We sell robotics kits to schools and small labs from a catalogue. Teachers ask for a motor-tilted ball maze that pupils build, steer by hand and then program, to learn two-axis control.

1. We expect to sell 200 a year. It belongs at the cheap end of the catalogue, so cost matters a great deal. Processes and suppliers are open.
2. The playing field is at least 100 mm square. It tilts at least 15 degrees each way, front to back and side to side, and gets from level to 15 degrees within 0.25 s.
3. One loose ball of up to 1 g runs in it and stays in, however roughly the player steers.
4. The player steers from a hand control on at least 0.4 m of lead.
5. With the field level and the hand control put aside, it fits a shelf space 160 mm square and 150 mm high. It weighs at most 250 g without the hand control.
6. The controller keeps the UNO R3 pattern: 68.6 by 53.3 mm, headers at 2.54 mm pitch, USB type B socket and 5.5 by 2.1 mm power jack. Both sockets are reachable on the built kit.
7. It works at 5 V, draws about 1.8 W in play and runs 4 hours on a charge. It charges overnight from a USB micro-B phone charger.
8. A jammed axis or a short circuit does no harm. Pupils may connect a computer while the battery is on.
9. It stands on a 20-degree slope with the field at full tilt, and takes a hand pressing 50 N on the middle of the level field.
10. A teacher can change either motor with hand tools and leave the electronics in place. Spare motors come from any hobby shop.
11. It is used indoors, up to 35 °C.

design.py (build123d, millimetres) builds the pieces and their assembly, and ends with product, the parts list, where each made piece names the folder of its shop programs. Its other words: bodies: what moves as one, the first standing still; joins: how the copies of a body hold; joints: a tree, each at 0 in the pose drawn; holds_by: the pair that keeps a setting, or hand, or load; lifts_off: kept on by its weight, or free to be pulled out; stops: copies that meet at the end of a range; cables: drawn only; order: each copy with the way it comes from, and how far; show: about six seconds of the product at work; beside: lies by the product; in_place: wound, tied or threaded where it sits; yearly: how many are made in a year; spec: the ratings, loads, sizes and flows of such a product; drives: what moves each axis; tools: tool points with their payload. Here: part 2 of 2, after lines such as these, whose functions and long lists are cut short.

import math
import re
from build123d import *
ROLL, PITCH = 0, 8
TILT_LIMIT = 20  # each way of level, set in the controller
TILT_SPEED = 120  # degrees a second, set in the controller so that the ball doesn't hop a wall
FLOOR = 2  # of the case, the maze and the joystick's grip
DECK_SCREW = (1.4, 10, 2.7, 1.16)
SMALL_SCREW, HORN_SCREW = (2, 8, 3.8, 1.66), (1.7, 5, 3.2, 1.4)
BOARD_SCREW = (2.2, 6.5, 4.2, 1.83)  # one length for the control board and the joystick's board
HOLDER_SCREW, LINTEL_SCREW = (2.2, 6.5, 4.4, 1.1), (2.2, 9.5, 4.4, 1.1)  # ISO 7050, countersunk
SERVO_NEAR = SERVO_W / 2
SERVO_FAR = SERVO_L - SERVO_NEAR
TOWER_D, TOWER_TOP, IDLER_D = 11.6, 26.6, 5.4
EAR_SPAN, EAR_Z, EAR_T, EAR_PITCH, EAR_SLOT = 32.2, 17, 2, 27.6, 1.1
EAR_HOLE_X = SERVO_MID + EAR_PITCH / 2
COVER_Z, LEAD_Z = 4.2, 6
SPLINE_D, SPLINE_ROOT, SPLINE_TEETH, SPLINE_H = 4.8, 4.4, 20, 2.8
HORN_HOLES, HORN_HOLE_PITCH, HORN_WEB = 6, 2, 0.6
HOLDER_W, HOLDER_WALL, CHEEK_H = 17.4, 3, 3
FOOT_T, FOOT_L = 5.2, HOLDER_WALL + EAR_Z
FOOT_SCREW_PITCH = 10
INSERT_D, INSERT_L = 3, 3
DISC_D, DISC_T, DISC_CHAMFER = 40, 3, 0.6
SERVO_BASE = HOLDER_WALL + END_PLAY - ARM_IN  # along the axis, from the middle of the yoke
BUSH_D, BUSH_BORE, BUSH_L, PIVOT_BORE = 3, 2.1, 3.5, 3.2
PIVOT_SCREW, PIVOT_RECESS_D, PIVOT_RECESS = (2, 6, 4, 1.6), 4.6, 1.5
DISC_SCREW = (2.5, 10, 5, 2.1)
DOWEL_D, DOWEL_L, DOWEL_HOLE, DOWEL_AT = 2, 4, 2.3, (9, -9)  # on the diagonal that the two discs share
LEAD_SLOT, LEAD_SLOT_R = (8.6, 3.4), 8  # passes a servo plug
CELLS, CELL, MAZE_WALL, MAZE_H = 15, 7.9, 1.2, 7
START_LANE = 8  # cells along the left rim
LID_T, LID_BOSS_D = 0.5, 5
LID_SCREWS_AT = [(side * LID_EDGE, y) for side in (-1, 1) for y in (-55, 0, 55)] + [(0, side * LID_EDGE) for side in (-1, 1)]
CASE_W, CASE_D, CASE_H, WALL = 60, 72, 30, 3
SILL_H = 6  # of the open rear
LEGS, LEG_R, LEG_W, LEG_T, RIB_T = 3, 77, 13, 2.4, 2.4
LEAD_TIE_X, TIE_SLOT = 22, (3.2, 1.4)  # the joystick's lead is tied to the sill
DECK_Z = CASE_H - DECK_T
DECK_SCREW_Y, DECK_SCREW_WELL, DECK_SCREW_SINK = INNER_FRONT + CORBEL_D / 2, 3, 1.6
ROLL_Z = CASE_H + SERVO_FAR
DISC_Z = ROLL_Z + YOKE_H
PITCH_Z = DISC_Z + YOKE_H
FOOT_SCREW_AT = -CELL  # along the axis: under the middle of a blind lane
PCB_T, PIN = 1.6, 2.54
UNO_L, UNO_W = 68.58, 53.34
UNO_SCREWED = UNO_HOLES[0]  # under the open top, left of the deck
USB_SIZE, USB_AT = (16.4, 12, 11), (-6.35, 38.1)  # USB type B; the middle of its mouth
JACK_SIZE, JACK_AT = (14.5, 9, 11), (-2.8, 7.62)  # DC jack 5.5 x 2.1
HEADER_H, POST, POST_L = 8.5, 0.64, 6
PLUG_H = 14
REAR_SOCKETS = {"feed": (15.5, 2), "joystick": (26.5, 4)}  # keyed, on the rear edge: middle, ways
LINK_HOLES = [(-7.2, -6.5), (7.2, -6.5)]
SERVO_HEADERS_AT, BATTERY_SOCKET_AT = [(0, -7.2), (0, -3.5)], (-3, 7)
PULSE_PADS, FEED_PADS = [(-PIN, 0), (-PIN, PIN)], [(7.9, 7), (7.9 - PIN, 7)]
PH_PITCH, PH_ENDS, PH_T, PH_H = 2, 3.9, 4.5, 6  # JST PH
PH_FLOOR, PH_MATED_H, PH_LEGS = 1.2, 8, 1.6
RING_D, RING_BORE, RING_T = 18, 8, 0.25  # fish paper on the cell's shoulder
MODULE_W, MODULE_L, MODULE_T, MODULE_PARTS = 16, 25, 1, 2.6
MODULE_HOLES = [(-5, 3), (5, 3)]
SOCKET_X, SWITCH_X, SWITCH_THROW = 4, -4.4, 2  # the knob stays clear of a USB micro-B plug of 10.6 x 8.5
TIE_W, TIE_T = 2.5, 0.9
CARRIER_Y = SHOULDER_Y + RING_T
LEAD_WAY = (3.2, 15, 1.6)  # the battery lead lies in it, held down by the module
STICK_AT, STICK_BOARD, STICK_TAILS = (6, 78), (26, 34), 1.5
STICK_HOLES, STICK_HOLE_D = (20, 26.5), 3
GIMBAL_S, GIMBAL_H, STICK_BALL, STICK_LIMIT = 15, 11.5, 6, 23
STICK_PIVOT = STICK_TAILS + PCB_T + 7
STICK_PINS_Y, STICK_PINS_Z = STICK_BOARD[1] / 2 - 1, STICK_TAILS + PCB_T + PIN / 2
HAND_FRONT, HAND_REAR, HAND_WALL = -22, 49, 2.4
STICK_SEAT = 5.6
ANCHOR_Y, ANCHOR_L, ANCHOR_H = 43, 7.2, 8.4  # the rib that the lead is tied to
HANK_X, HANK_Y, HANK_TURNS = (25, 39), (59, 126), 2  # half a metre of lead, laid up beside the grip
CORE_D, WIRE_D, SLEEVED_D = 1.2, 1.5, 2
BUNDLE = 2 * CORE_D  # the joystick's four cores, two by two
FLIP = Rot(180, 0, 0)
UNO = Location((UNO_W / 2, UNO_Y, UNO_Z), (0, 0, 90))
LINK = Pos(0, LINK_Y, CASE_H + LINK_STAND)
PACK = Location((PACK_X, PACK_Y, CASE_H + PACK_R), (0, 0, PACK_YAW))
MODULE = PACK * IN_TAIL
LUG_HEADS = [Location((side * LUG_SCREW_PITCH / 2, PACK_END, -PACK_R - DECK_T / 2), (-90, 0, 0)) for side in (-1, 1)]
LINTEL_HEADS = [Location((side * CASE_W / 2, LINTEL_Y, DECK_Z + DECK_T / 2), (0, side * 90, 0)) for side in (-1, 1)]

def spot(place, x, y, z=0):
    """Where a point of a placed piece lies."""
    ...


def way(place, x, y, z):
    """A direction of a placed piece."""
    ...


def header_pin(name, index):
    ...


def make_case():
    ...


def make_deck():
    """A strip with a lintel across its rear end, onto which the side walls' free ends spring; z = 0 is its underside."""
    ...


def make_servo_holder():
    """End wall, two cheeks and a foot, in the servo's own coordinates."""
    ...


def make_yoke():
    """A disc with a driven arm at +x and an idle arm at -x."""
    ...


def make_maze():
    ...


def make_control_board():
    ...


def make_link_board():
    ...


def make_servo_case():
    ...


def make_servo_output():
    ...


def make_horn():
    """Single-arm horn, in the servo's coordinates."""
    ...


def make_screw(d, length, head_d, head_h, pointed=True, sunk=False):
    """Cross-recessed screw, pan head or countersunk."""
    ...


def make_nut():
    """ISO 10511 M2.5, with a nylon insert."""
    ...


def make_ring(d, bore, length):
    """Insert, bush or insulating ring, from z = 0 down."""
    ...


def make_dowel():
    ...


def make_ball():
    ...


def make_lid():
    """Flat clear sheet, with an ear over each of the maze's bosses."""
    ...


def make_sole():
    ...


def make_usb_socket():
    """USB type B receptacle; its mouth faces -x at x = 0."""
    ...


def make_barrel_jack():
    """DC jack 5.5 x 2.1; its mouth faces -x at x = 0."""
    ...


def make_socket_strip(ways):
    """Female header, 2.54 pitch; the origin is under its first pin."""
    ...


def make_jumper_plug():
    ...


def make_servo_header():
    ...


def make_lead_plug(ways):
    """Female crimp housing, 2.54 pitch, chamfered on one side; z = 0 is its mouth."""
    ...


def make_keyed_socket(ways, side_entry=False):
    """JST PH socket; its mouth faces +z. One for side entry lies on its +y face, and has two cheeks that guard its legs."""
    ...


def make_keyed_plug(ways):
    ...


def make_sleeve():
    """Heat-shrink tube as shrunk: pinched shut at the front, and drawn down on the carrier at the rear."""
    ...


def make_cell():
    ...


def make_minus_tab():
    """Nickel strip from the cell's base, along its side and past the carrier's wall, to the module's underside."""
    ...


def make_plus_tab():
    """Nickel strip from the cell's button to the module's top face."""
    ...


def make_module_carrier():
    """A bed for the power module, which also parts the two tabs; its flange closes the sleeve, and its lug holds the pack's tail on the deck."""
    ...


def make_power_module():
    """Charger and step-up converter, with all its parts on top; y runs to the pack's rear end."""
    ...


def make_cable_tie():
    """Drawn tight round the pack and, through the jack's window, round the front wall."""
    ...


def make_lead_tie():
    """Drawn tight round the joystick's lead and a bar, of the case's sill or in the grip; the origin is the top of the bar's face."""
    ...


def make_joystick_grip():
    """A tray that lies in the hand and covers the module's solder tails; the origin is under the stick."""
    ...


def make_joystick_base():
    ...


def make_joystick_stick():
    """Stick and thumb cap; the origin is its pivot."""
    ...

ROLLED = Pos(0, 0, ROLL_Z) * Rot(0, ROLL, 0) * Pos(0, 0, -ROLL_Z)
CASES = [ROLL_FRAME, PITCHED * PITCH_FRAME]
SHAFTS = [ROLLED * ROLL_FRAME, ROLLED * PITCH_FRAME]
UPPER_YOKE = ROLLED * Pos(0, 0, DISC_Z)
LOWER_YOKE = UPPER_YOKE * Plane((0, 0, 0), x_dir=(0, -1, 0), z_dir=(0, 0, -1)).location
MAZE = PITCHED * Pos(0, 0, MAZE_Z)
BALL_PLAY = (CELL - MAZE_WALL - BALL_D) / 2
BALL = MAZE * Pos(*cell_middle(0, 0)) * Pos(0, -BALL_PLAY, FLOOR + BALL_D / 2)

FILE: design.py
BALL_RUN = (START_LANE - 1) * CELL + 2 * BALL_PLAY
UNO_TOP, LINK_TOP = UNO * Pos(0, 0, PCB_T), LINK * Pos(0, 0, PCB_T)
HEADER_TOP = UNO_TOP * Pos(0, 0, HEADER_H)
JUMPERS = [HEADER_TOP * Pos(*header_pin("low", k)) for k in (1, 2)]  # D6, D5
FEED_SOCKET, STICK_SOCKET = [UNO_TOP * Plane((UNO_L - PH_H, y, PH_T / 2), x_dir=(0, -1, 0), z_dir=(1, 0, 0)).location for y, _ in REAR_SOCKETS.values()]
SERVO_PLUGS = [LINK_TOP * Pos(x, y, PIN) for x, y in SERVO_HEADERS_AT]
BATTERY_SOCKET = LINK_TOP * Location(BATTERY_SOCKET_AT, 180)
SOLES = [Rot(0, 0, 360 * k / LEGS - 90) * Pos(LEG_R - LEG_W / 2, 0) for k in range(LEGS)]
HAND = Pos(*STICK_AT)
JOYSTICK = HAND * Pos(0, 0, STICK_SEAT - STICK_TAILS)
LEAD_TIES = [Pos(LEAD_TIE_X, CASE_D / 2, SILL_H), HAND * Location((BUNDLE / 2, ANCHOR_Y, ANCHOR_H), (0, 0, 90))]
STICK_PLUG = JOYSTICK * Pos(0, STICK_PINS_Y, STICK_PINS_Z) * Rot(-90, 0, 0)

if __name__ == "__main__":
    holder, yoke, horn = make_servo_holder(), make_yoke(), make_horn()
    servo_case, servo_output = make_servo_case(), make_servo_output()
    insert, bush = make_ring(INSERT_D, PIVOT_SCREW[0], INSERT_L), make_ring(BUSH_D, BUSH_BORE, BUSH_L)
    pivot_screw, horn_screw = make_screw(*PIVOT_SCREW, pointed=False), make_screw(*HORN_SCREW)
    small_screw = make_screw(*SMALL_SCREW)
    holder_screw, lintel_screw = make_screw(*HOLDER_SCREW, pointed=False, sunk=True), make_screw(*LINTEL_SCREW, pointed=False, sunk=True)
    strip_8, jumper, keyed_plug = make_socket_strip(8), make_jumper_plug(), make_keyed_plug(2)
    board_screw, lead_tie, sole = make_screw(*BOARD_SCREW), make_lead_tie(), make_sole()
    servo_header, servo_plug = make_servo_header(), make_lead_plug(3)
    foot_screws = [Location((SERVO_FAR + FOOT_T + FLOOR, side * FOOT_SCREW_PITCH / 2, FOOT_SCREW_AT - SERVO_BASE), (0, 90, 0)) for side in (-1, 1)]
    assembly = Compound(children=[
        Pos(0, 0, 0) * make_case(),  # Case-1
        *[place * sole for place in SOLES],  # Sole
        Pos(0, 0, DECK_Z) * make_deck(),  # Deck-1
        Pos(0, DECK_SCREW_Y, CASE_H - DECK_SCREW_SINK) * make_screw(*DECK_SCREW),  # Deck screw-1
        *[place * lintel_screw for place in LINTEL_HEADS],  # Lintel screw
        *[place * holder for place in CASES],  # Servo holder
        *[place * screw * holder_screw for place in CASES for screw in foot_screws],  # Holder screw
        *[place * servo_case for place in CASES],  # Servo case
        *[place * Pos(EAR_HOLE_X, 0, EAR_Z + EAR_T) * small_screw for place in CASES],  # Ear screw
        *[place * Pos(0, 0, -HOLDER_WALL) * FLIP * insert for place in CASES],  # Pivot insert
        *[place * Pos(0, 0, -HOLDER_WALL) * bush for place in CASES],  # Pivot bush
        *[place * Pos(0, 0, -HOLDER_WALL - BUSH_L) * FLIP * pivot_screw for place in CASES],  # Pivot screw
        *[place * servo_output for place in SHAFTS],  # Servo output
        *[place * horn for place in SHAFTS],  # Horn
        *[place * Pos(0, 0, TOWER_TOP + SPLINE_H + HORN_WEB) * horn_screw for place in SHAFTS],  # Horn screw
        *[place * yoke for place in (LOWER_YOKE, UPPER_YOKE)],  # Yoke
        UPPER_YOKE * Pos(*DOWEL_AT, -DOWEL_L / 2) * make_dowel(),  # Dowel-1
        UPPER_YOKE * Pos(0, 0, DISC_T) * make_screw(*DISC_SCREW, pointed=False),  # Disc screw-1
        LOWER_YOKE * Pos(0, 0, DISC_T) * make_nut(),  # Disc nut-1
        MAZE * make_maze(),  # Maze-1
        BALL * make_ball(),  # Ball-1
        MAZE * Pos(0, 0, MAZE_H) * make_lid(),  # Lid-1
        *[MAZE * Pos(*at, MAZE_H + LID_T) * horn_screw for at in LID_SCREWS_AT],  # Lid screw
        UNO * make_control_board(),  # Control board-1
        UNO_TOP * Pos(*UNO_SCREWED) * board_screw,  # Board screw-1
        UNO_TOP * Pos(*USB_AT) * make_usb_socket(),  # USB socket-1
        UNO_TOP * Pos(*JACK_AT) * make_barrel_jack(),  # Barrel jack-1
        UNO_TOP * Pos(*header_pin("high", 0)) * make_socket_strip(10),  # Ten-way header-1
        *[UNO_TOP * Pos(*header_pin(name, 0)) * strip_8 for name in ("low", "power")],  # Eight-way header
        UNO_TOP * Pos(*header_pin("analogue", 0)) * make_socket_strip(6),  # Six-way header-1
        *[place * jumper for place in JUMPERS],  # Jumper plug
        FEED_SOCKET * make_keyed_socket(2, side_entry=True),  # Feed socket-1
        FEED_SOCKET * keyed_plug,  # Feed plug-1
        STICK_SOCKET * make_keyed_socket(4, side_entry=True),  # Lead socket-1
        STICK_SOCKET * make_keyed_plug(4),  # Lead plug-1
        LINK * make_link_board(),  # Link board-1
        *[LINK_TOP * Pos(*hole) * small_screw for hole in LINK_HOLES],  # Link screw
        *[LINK_TOP * Pos(*at) * servo_header for at in SERVO_HEADERS_AT],  # Servo header
        *[place * servo_plug for place in SERVO_PLUGS],  # Servo plug
        BATTERY_SOCKET * make_keyed_socket(2),  # Battery socket-1
        BATTERY_SOCKET * keyed_plug,  # Battery plug-1
        PACK * Rot(-90, 0, 0) * make_cell(),  # Cell-1
        PACK * Location((0, CARRIER_Y, 0), (-90, 0, 0)) * make_ring(RING_D, RING_BORE, RING_T),  # Insulating ring-1
        PACK * make_minus_tab(),  # Minus tab-1
        PACK * make_plus_tab(),  # Plus tab-1
        MODULE * make_power_module(),  # Power module-1
        PACK * make_module_carrier(),  # Module carrier-1
        *[MODULE * Pos(*hole, MODULE_T / 2) * horn_screw for hole in MODULE_HOLES],  # Module screw
        *[PACK * head * lintel_screw for head in LUG_HEADS],  # Pack screw
        PACK * make_sleeve(),  # Sleeve-1
        PACK * make_cable_tie(),  # Cable tie-1
        HAND * make_joystick_grip(),  # Joystick grip-1
        *[HAND * Pos(0, 0, STICK_SEAT + PCB_T) * hole * board_screw for hole in GridLocations(*STICK_HOLES, 2, 2)],  # Joystick screw
        JOYSTICK * make_joystick_base(),  # Joystick base-1
        JOYSTICK * Pos(0, 0, STICK_PIVOT) * make_joystick_stick(),  # Joystick stick-1
        STICK_PLUG * make_lead_plug(5),  # Joystick plug-1
        *[place * lead_tie for place in LEAD_TIES],  # Lead tie
    ])


def copies(name, *numbers):
    return [f"{name}-{n}" for n in numbers]


def printed(folder):
    return {"folder": folder, "material": "PLA", "finish": "#f2600c plastic"}


def bought(name, finish, material, grams, **more):
    return {"bought": name, "finish": finish, "material": material, "grams": grams, **more}


def sunk_screw(d, length, head_d, head_h, grams):
    thread = {"male": True, "d": d, "pitch": -0.8, "from": [0, 0, -head_h], "to": [0, 0, -length]}
    return bought(f"countersunk tapping screw ISO 7050 ST{d} x {length} F, flat end", "zinc steel", "steel", grams, threads=[thread])


def put(names, direction, travel):
    return {"put": names, "from": direction, "travel": travel}


def servo_steps(n):
    """Insert, servo and ear screw go into holder n."""
    out, back = way(CASES[n - 1], 0, 0, 1), way(CASES[n - 1], 0, 0, -1)
    return [{"put": copies("Servo holder", n)}, put(copies("Pivot insert", n), back, 6), put(copies("Servo case", n) + copies("Servo output", n), out, 25), put(copies("Ear screw", n), out, 15)]


def axis_steps(n):
    """Bush, pivot screw, horn and horn screw close axis n."""
    out, back = way(SHAFTS[n - 1], 0, 0, 1), way(SHAFTS[n - 1], 0, 0, -1)
    return [put(copies("Pivot bush", n), back, 8), put(copies("Pivot screw", n), back, 10), put(copies("Horn", n), out, 8), put(copies("Horn screw", n), out, 8)]


def lead(finishes, d, pitch, *stations):
    """Cores side by side, spread at the end to their plug's pitch; each station is a body, a point, the heading, and the way across the cores."""
    middle, steps = (len(finishes) - 1) / 2, [d] * (len(stations) - 1) + [pitch]
    return [{"d": d, "finish": finish, "through": [[body, list(Vector(at) + Vector(across).normalized() * (k - middle) * step), list(Vector(heading).normalized())] for (body, at, heading, across), step in zip(stations, steps)]} for k, finish in enumerate(finishes)]


def wire(finish, d, *stations):
    """One wire on the base; each station is a point and the heading."""
    return {"d": d, "finish": finish, "through": [["base", list(Vector(at)), list(Vector(heading).normalized())] for at, heading in stations]}


def feed_wire(k):
    """From under the link board to the control board's feed plug: 5 V (0) or ground (1)."""
    start, end = spot(LINK, *FEED_PADS[k]), spot(FEED_SOCKET, (0.5 - k) * PH_PITCH, 0, PH_MATED_H)
    return wire(POLES[k], WIRE_D, (start, DOWN), ((start.X + 0.5, 41, 25), (0.2, 0.6, -0.8)), ((end.X - 1, 44, 18.5), (0.2, 0, -1)), (end, FORWARD))


def stick_course():
    """The middle of the joystick's lead, as points and headings: the tie on the sill, the hank, and the tie in the grip."""
    (left, right), (near, far), half = HANK_X, HANK_Y, BUNDLE / 2
    middle, bend, sill = (left + right) / 2, (right - left) / 2, spot(LEAD_TIES[0], 0, half, -half)
    course = [((7, 46.5, 8), (1, 0, -0.5)), ((13.5, 40.5, 5.4), (0.7, -0.7, -0.15)), *[(sill + Vector(x, 0, 0), RIGHT) for x in (-TIE_W, TIE_W)], ((right, near - bend, half), BACK)]
    for turn in range(HANK_TURNS):
        z = half + turn * BUNDLE
        course += [((right, far, z), BACK), ((middle, far + bend, z), LEFT), ((left, far, z), FORWARD), ((left, near, z), FORWARD), ((middle, near - bend, z + BUNDLE), RIGHT), ((right, near, z + BUNDLE), BACK)]
    notch, anchor = spot(HAND, 0, HAND_REAR, ANCHOR_H - half), spot(HAND, 0, ANCHOR_Y - ANCHOR_L / 2, ANCHOR_H - half)
    return [*course, ((right, far, half + HANK_TURNS * BUNDLE), BACK), (((right + notch.X) / 2, far + 2.5 * bend, notch.Z), LEFT), (notch, FORWARD), (anchor, FORWARD)]


def stick_wire(k):
    """Core k of the joystick's lead, two by two in their bundle: A1, A0, 5 V, ground."""
    aside, above = (0.5 if k < 2 else -0.5) * CORE_D, (-0.5 if k % 2 else 0.5) * CORE_D
    run = [(Vector(at) + Vector(heading).cross(Vector(UP)).normalized() * aside + Vector(UP) * above, heading) for at, heading in stick_course()]
    start, end = spot(STICK_SOCKET, (1.5 - k) * PH_PITCH, 0, PH_MATED_H), spot(STICK_PLUG, (k - 1) * PIN, 0, PLUG_H)
    return wire(("blue rubber", "white rubber", *POLES)[k], CORE_D, (start, BACK), *run, (end, FORWARD))


def steer(roll, pitch, seconds):
    """The stick is pushed, and the maze follows it to these angles from level."""
    return {"move": {"stick.tilt": roll, "stick.lean": -pitch, "roll": roll - ROLL, "pitch": pitch - PITCH}, "seconds": seconds}


UP, DOWN, LEFT, RIGHT, FORWARD, BACK = [0, 0, 1], [0, 0, -1], [-1, 0, 0], [1, 0, 0], [0, -1, 0], [0, 1, 0]
POLES = ("red rubber", "black rubber")
SERVO_CORES = ("#4a2418 rubber", "#b8281c rubber", "#e8721c rubber")  # ground, 5 V, pulse: a plug turned round does no harm
LEAD_MOUTHS = [spot(place, 0.5 - SERVO_NEAR, 0, LEAD_Z) for place in CASES]
PLUG_TOPS = [spot(place, 0, 0, PLUG_H) for place in SERVO_PLUGS]
SHOW_TILT = 15
STALL = 0.18  # N m
SERVO = "micro servo 9 g, SG90 pattern, body 22.2 x 11.8, 4.8 to 6 V, 0.18 N m, with its lead"
STICK = "thumb joystick module KY-023, two 10k potentiometers, spring-centred"
BLACK = "black plastic"
BOARD_SOCKETS = ["USB socket-1", "Barrel jack-1", "Ten-way header-1", *copies("Eight-way header", 1, 2), "Six-way header-1", "Feed socket-1", "Lead socket-1"]

product = {
    "name": "Tilting-maze robot kit",
    "yearly": 200,
    "pieces": {
        "Case": printed("case"),
        "Deck": printed("deck"),
        "Servo holder": printed("servo_holder"),
        "Yoke": printed("yoke"),
        "Maze": printed("maze"),
        "Joystick grip": printed("joystick_grip"),
        "Module carrier": {"folder": "module_carrier", "material": "PETG", "finish": "#2b2b2e plastic"},  # bears the charger's warmth and the shrinking of the sleeve
        "Control board": {"folder": "control_board", "material": "FR4", "finish": "#1b2a44 plastic"},
        "Link board": {"folder": "link_board", "material": "FR4", "finish": "#1b2a44 plastic"},
        "Servo case": bought(SERVO, "#1d2466 plastic", "PC", 8.5),
        "Servo output": bought(SERVO, "white plastic", "acetal (POM)", 0.5),
        "Horn": bought("single-arm servo horn, 20-tooth spline 4.8", "#f0dcd8 plastic", "PA6", 0.2),
        "Horn screw": {"bought": "TAPPING 1.7x5"},
        "Ear screw": {"bought": "TAPPING 2x8"},
        "Link screw": {"bought": "TAPPING 2x8"},
        "Deck screw": {"bought": "TAPPING 1.4x10"},
        "Lintel screw": sunk_screw(*LINTEL_SCREW, grams=0.25),
        "Pack screw": sunk_screw(*LINTEL_SCREW, grams=0.25),
        "Module screw": {"bought": "TAPPING 1.7x5"},
        "Joystick screw": {"bought": "TAPPING 2.2x6.5"},
        "Board screw": {"bought": "TAPPING 2.2x6.5"},
        "Holder screw": sunk_screw(*HOLDER_SCREW, grams=0.2),
        "Pivot insert": {"bought": "INSERT M2x3"},
        "Pivot bush": bought("brass spacer bush 3 x 2.1 x 3.5", "brass", "brass", 0.1),
        "Pivot screw": {"bought": "ISO7045 M2x6"},  # bought with a nylon locking patch on its thread
        "Disc screw": {"bought": "ISO7045 M2.5x10"},
        "Disc nut": {"bought": "ISO10511 M2.5"},
        "Dowel": {"bought": "ISO2338 2x4"},
        "Ball": {"bought": "BALL 4.5"},
        "Lid": bought("lid laser-cut from clear PETG sheet 0.5", "#dfe9ee plastic", "PETG", 9.2),
        "Lid screw": {"bought": "TAPPING 1.7x5"},
        "Sole": bought("self-adhesive EPDM rubber disc 13 x 1", "black rubber", "polyolefin", 0.2),
        "USB socket": bought("USB type B receptacle, right-angle, through-hole", "nickel", "brass", 3.5),
        "Barrel jack": bought("DC barrel socket 5.5 x 2.1, through-hole, 2.5 A", BLACK, "PBT-GF30", 1.5),
        "Ten-way header": bought("socket strip 2.54, 10 ways, 3 A", BLACK, "PBT-GF30", 0.8),
        "Eight-way header": bought("socket strip 2.54, 8 ways, 3 A", BLACK, "PBT-GF30", 0.6),
        "Six-way header": bought("socket strip 2.54, 6 ways, 3 A", BLACK, "PBT-GF30", 0.5),
        "Jumper plug": bought("jumper wire plug 2.54, 1 way", BLACK, "PBT-GF30", 0.15),
        "Feed socket": bought("JST S2B-PH-K socket, 2 A", "white plastic", "PA6", 0.1),
        "Feed plug": bought("JST PHR-2 plug, 2 A", "white plastic", "PA6", 0.1),  # poled like the battery's plug
        "Lead socket": bought("JST S4B-PH-K socket, 2 A", "white plastic", "PA6", 0.2),
        "Lead plug": bought("JST PHR-4 plug, 2 A", "white plastic", "PA6", 0.2),
        "Servo header": bought("pin header 2.54, 3 ways, 3 A", BLACK, "PBT-GF30", 0.2),
        "Servo plug": bought("JR plug 2.54, 3 ways, 3 A", BLACK, "PBT-GF30", 0.4),
        "Battery socket": bought("JST B2B-PH-K socket, 2 A", "white plastic", "PA6", 0.1),
        "Battery plug": bought("JST PHR-2 plug, 2 A", "white plastic", "PA6", 0.1),
        "Cell": bought("protected 18650 lithium-ion cell 3.7 V 2.6 Ah", "#3a78b8 paint", "steel DC01", 47),
        "Insulating ring": bought("self-adhesive fish-paper ring for 18650 cells, 18 x 8 x 0.25", "#3f6f5a paint", "card", 0.06),
        "Minus tab": bought("nickel-plated cell tab 4 x 0.15, long", "nickel", "steel DC01", 0.5, flexible=True),
        "Plus tab": bought("nickel-plated cell tab 4 x 0.15, short", "nickel", "steel DC01", 0.05, flexible=True),
        "Power module": bought("5.2 V 2 A boost and 0.5 A charger module with thermistor and on-off switch", "green plastic", "FR4", 3),
        "Sleeve": bought("heat-shrink sleeve 25, 2 to 1", "#2b2b2e plastic", "polyolefin", 3, flexible=True),
        "Cable tie": bought("cable tie 2.5 x 150", "white plastic", "PA6", 0.3, flexible=True),
        "Lead tie": bought("cable tie 2.5 x 100", "white plastic", "PA6", 0.1, flexible=True),
        "Joystick base": bought(STICK, "#26262a plastic", "FR4", 9),
        "Joystick stick": bought(STICK, BLACK, "ABS", 2.5),
        "Joystick plug": bought("crimp plug 2.54, 5 ways", BLACK, "PBT-GF30", 0.6),
    },
    "bodies": {
        "base": ["Case-1"],
        "yokes": [*copies("Yoke", 1, 2), *copies("Horn", 1, 2), *copies("Horn screw", 1, 2), *copies("Servo output", 1, 2), "Dowel-1", "Disc screw-1", "Disc nut-1"],
        "table": ["Maze-1", "Lid-1", *copies("Lid screw", *range(1, 9)), "Servo holder-2", *copies("Holder screw", 3, 4), "Servo case-2", "Ear screw-2", "Pivot insert-2", "Pivot bush-2", "Pivot screw-2"],
        "ball": ["Ball-1"],
        "stick": ["Joystick stick-1"],
    },
    "joins": [
        *[[f"Pivot insert-{n}", f"Servo holder-{n}", "press"] for n in (1, 2)],  # knurled and melted in
        *[[f"Horn-{n}", f"Servo output-{n}", "press"] for n in (1, 2)],  # pushed onto the spline and held by its screw
        *[[f"Horn-{n}", f"Yoke-{n}", "glue"] for n in (1, 2)],  # hot-melt takes up the pocket's play, and peels out when a servo is changed
        ["Yoke-1", "Yoke-2", "glue"],
        *[[part, "Control board-1", "solder"] for part in BOARD_SOCKETS],
        *[[part, "Link board-1", "solder"] for part in (*copies("Servo header", 1, 2), "Battery socket-1")],
        # The plugs are held by their sprung contacts, and pull off by hand
        *[[plug, "Eight-way header-1", "press"] for plug in copies("Jumper plug", 1, 2)],
        *[[f"Servo plug-{n}", f"Servo header-{n}", "press"] for n in (1, 2)],
        *[[f"{name} plug-1", f"{name} socket-1", "press"] for name in ("Battery", "Feed", "Lead")],
        ["Joystick plug-1", "Joystick base-1", "press"],
        ["Insulating ring-1", "Cell-1", "glue"],
        *[[tab, "Cell-1", "weld"] for tab in ("Minus tab-1", "Plus tab-1")],
        *[[tab, "Power module-1", "solder"] for tab in ("Minus tab-1", "Plus tab-1")],
        ["Cable tie-1", "Sleeve-1", "tie"],
        ["Cable tie-1", "Case-1", "tie"],
        ["Lead tie-1", "Case-1", "tie"],
        ["Lead tie-2", "Joystick grip-1", "tie"],
        *[[sole, "Case-1", "glue"] for sole in copies("Sole", 1, 2, 3)],
    ],
    "joints": [
        {"name": "roll", "type": "hinge", "on": "base", "moves": "yokes", "at": [0, 0, ROLL_Z], "axis": [0, 1, 0], "range": [-TILT_LIMIT - ROLL, TILT_LIMIT - ROLL]},
        {"name": "pitch", "type": "hinge", "on": "yokes", "moves": "table", "at": list(spot(ROLLED, 0, 0, PITCH_Z)), "axis": way(ROLLED, 1, 0, 0), "range": [-TILT_LIMIT - PITCH, TILT_LIMIT - PITCH]},
        {"name": "ball", "type": "slide", "on": "table", "moves": "ball", "at": list(BALL.position), "axis": way(MAZE, 0, 1, 0), "range": [0, BALL_RUN], "lifts_off": True},
        # The stick sits in a two-axis gimbal that doesn't twist, and its own spring centres it
        {"name": "stick", "type": "ball", "on": "base", "moves": "stick", "at": list(spot(JOYSTICK, 0, 0, STICK_PIVOT)), "axis": UP, "range": [-STICK_LIMIT, STICK_LIMIT], "holds_by": "hand"},
    ],
    "stops": [{"joint": "ball", "at": at, "between": ["Ball-1", "Maze-1"]} for at in (0, BALL_RUN)],
    # Peak is the servo's stall torque and rated a third of it; the servo could do 600 degrees a second, and the controller holds it to TILT_SPEED
    "drives": [{"joint": joint, "by": [f"Servo case-{n}", f"Servo output-{n}"], "rated": 0.06, "peak": STALL, "speed": TILT_SPEED, "brake": False} for n, joint in ((1, "roll"), (2, "pitch"))],
    "tools": [{"on": "Maze-1", "at": list(spot(MAZE, 0, 0, FLOOR)), "payload_kg": 0.001}],  # the ball of 0.4 g, rounded up
    "beside": ["Joystick grip-1"],
    "order": [
        {"put": ["Case-1"]},
        put(copies("Sole", 1, 2, 3), DOWN, 10),
        # The control board goes in while the case is open; later its screw is reached with the maze off
        {"group": "controller", "steps": [{"put": ["Control board-1"]}, put(BOARD_SOCKETS, UP, 10)]},
        put(["@controller"], BACK, CASE_D + 10),
        put(["Board screw-1"], UP, CASE_H),
        put(["Deck-1"], UP, 15),
        put(["Deck screw-1"], UP, 15),
        put(["Lintel screw-1"], LEFT, 15),
        put(["Lintel screw-2"], RIGHT, 15),
        {"group": "link", "steps": [{"put": ["Link board-1"]}, put([*copies("Servo header", 1, 2), "Battery socket-1"], UP, 10)]},
        put(["@link"], UP, 25),
        put(copies("Link screw", 1, 2), UP, 25),
        put(["Jumper plug-1"], UP, 25),
        put(["Jumper plug-2"], UP, 25),
        put(["Feed plug-1"], BACK, 10),
        # With its two screws out, the whole column lifts off the deck to change the roll servo; deck, boards and pack stay
        {"group": "roll servo", "steps": servo_steps(1)},
        put(["@roll servo"], UP, 10),
        put(copies("Holder screw", 1, 2), DOWN, CASE_H + 5),
        {"group": "yokes", "steps": [{"put": ["Yoke-1"]}, *[put([name], way(ROLLED, 0, 0, 1), 12) for name in ("Dowel-1", "Yoke-2", "Disc screw-1")], put(["Disc nut-1"], way(ROLLED, 0, 0, -1), 8)]},
        put(["@yokes"], way(ROLLED, 0, 0, 1), 20),
        # Each servo is centred before its horn goes on; what the spline leaves, 9 degrees at most, is trimmed in the controller
        *axis_steps(1),
        {"group": "table", "steps": [*servo_steps(2), put(["Maze-1"], way(MAZE, 0, 0, 1), 10), put(copies("Holder screw", 3, 4), way(MAZE, 0, 0, 1), 15)]},
        put(["@table"], way(ROLLED, 0, 0, 1), 20),
        *axis_steps(2),
        put(copies("Servo plug", 1, 2), UP, 10),
        {"group": "module", "steps": [{"put": ["Module carrier-1"]}, put(["Power module-1"], way(PACK, 0, 1, 0), MODULE_L + 5), put(copies("Module screw", 1, 2), way(MODULE, 0, 0, 1), 10)]},
        # The sleeve is slid over wide, then shrunk and pinched
        {"group": "pack", "steps": [{"put": ["Cell-1"]}, *[put([name], way(PACK, 0, 1, 0), 10) for name in ("Insulating ring-1", "Plus tab-1", "@module")], put(["Minus tab-1"], way(MODULE, 0, 0, -1), 15), {"put": ["Sleeve-1"], "in_place": "threaded"}]},
        {"put": ["@pack"], "path": [[0, 0, 10], [30, 0, 0]]},
        put(copies("Pack screw", 1, 2), way(PACK, 0, 1, 0), 15),
        {"put": ["Cable tie-1"], "in_place": "tied"},
        put(["Joystick grip-1"], UP, 10),
        {"group": "joystick", "steps": [{"put": ["Joystick base-1", "Joystick stick-1"]}, put(["Joystick plug-1"], BACK, 10)]},
        put(["@joystick"], UP, 10),
        put(copies("Joystick screw", 1, 2, 3, 4), UP, 30),
        put(["Lead plug-1"], BACK, 10),
        *[{"put": [tie], "in_place": "tied"} for tie in copies("Lead tie", 1, 2)],
        put(["Battery plug-1"], UP, 10),
        put(["Ball-1"], way(MAZE, 0, 0, 1), 10),
        put(["Lid-1"], way(MAZE, 0, 0, 1), 10),
        put(copies("Lid screw", *range(1, 9)), way(MAZE, 0, 0, 1), 10),
    ],
    # Rails: the protected cell, 3.7 V 2.6 Ah, feeds the power module, which charges it and gives 5.2 V 2 A through its slide switch; that switch stops both drives.
    # The 5.2 V goes by the battery lead to the link board, and there through three resettable fuses of 0.55 ohm, which hold 0.25 A and trip at 0.5 A.
    # Each servo has one (10 mA idle, 0.23 A at its rated torque, 0.7 A and 4.8 V stalled): a start passes, and a stall of some seconds trips it.
    # The third and a diode pass 4.9 V on by the feed wires and their keyed plug to the control board (50 mA); USB and the jack feed that board alone, never the servos; a diode in its USB supply keeps the battery's current out of a computer.
    # Roll servo: pulses from D6 by the yellow wire and servo header 1. Pitch servo: from D5 by the black wire and servo header 2.
    # Each servo holds its own driver and potentiometer; there are no brakes. Joystick: 5 V, ground, and its wipers to A0 and A1, by its lead and keyed plug.
    # The controller's program, which reads the stick, eases the maze after it and keeps TILT_LIMIT and TILT_SPEED, is left out
    "cables": [
        # Roll servo's lead, round the rear arm to the link board
        *lead(SERVO_CORES, CORE_D, PIN,
              ("base", LEAD_MOUTHS[0], UP, LEFT),
              ("base", (10.5, 6.5, 56.5), (1, 0.1, -0.6), (0.5, 0, 0.9)),
              ("base", (13, 15.5, 50), BACK, UP),
              ("base", (8, 25, 56), (-1, 0, 0.2), UP),
              ("base", PLUG_TOPS[0], DOWN, LEFT)),
        # Pitch servo's lead: a loose twist, the slot in both discs, and a loop of slack for the roll
        *lead(SERVO_CORES, CORE_D, PIN,
              ("table", LEAD_MOUTHS[1], way(CASES[1], -1, 0, 0), way(CASES[1], 0, 1, 0)),
              ("yokes", (-2, 3.5, 87), (0.6, 0.5, -0.7), (0.7, -0.7, 0.1)),
              ("yokes", (0, LEAD_SLOT_R, DISC_Z + DISC_T + 1), DOWN, RIGHT),
              ("yokes", (0, LEAD_SLOT_R, DISC_Z - DISC_T), DOWN, RIGHT),
              ("yokes", (3, 10.5, 61), (1, 0.6, -0.5), (0.4, 0.3, 1)),
              ("yokes", (8.5, 17.5, 60.5), BACK, UP),
              ("base", (1, 42.5, 61), (-1, 0.1, -0.1), UP),
              ("base", (-5, 33, 59), (0.4, -1, -0.4), (-0.7, -0.5, 0.6)),
              ("base", PLUG_TOPS[1], DOWN, LEFT)),
        # Pulse wires
        wire("#d8a818 rubber", WIRE_D, (spot(JUMPERS[0], 0, 0, PLUG_H), UP), ((-19.5, 16, 38.3), (1, 0.2, 0.35)), ((-11, 22.5, 42.6), (0.5, 1, 0.25)), ((-6, 30.5, 43.4), (0.7, 0.8, -0.3)), (spot(LINK_TOP, *PULSE_PADS[1]), DOWN)),
        wire("black rubber", SLEEVED_D, (spot(JUMPERS[1], 0, 0, PLUG_H), UP), ((-18.2, 22.5, 39.2), (0.8, 0.7, 0.1)), ((-9.2, 29, 40.2), (1, 0.45, 0)), (spot(LINK_TOP, *PULSE_PADS[0]), DOWN)),
        # Battery lead, feed wires and joystick lead
        *lead(POLES, WIRE_D, PH_PITCH,
              *[("base", spot(MODULE, SWITCH_X, y, -(MODULE_T + WIRE_D) / 2), way(MODULE, 0, 1, 0), way(MODULE, -1, 0, 0)) for y in (MODULE_L - LEAD_WAY[1] + WIRE_D, MODULE_L)],
              ("base", (6.5, 49.5, 44), (-1, 0, 0.35), (0, -0.6, 1)),
              ("base", (-2, 44, 48.5), (-0.4, -1, 0), (1, -0.4, 0)),
              ("base", spot(BATTERY_SOCKET, 0, 0, PH_MATED_H), DOWN, RIGHT)),
        *[feed_wire(k) for k in range(2)],
        *[stick_wire(k) for k in range(4)],
    ],
    "show": [
        steer(0, -SHOW_TILT, 0.9),
        {"move": {"ball": BALL_RUN}, "seconds": 0.7},
        steer(SHOW_TILT, -PITCH, 0.9),
        steer(-SHOW_TILT, -PITCH, 1.3),
        steer(0, SHOW_TILT, 1),
        {"move": {"ball": 0}, "seconds": 0.7},
        {"move": {"stick.lean": 0, "pitch": 0}, "seconds": 0.6},
    ],
    "spec": {
        "grams": 237,
        "volts": 5,
        "watts": 1.8,  # in play
        "run_hours": 4,
        "loads": [
            {"on": "Maze-1", "newtons": 50, "way": way(MAZE, 0, 0, -1), "at": list(spot(MAZE, 0, 0, MAZE_H))},  # a hand pressed on the maze
            *[{"joint": joint, "newton_metres": STALL} for joint in ("roll", "pitch")],
        ],
    },
}
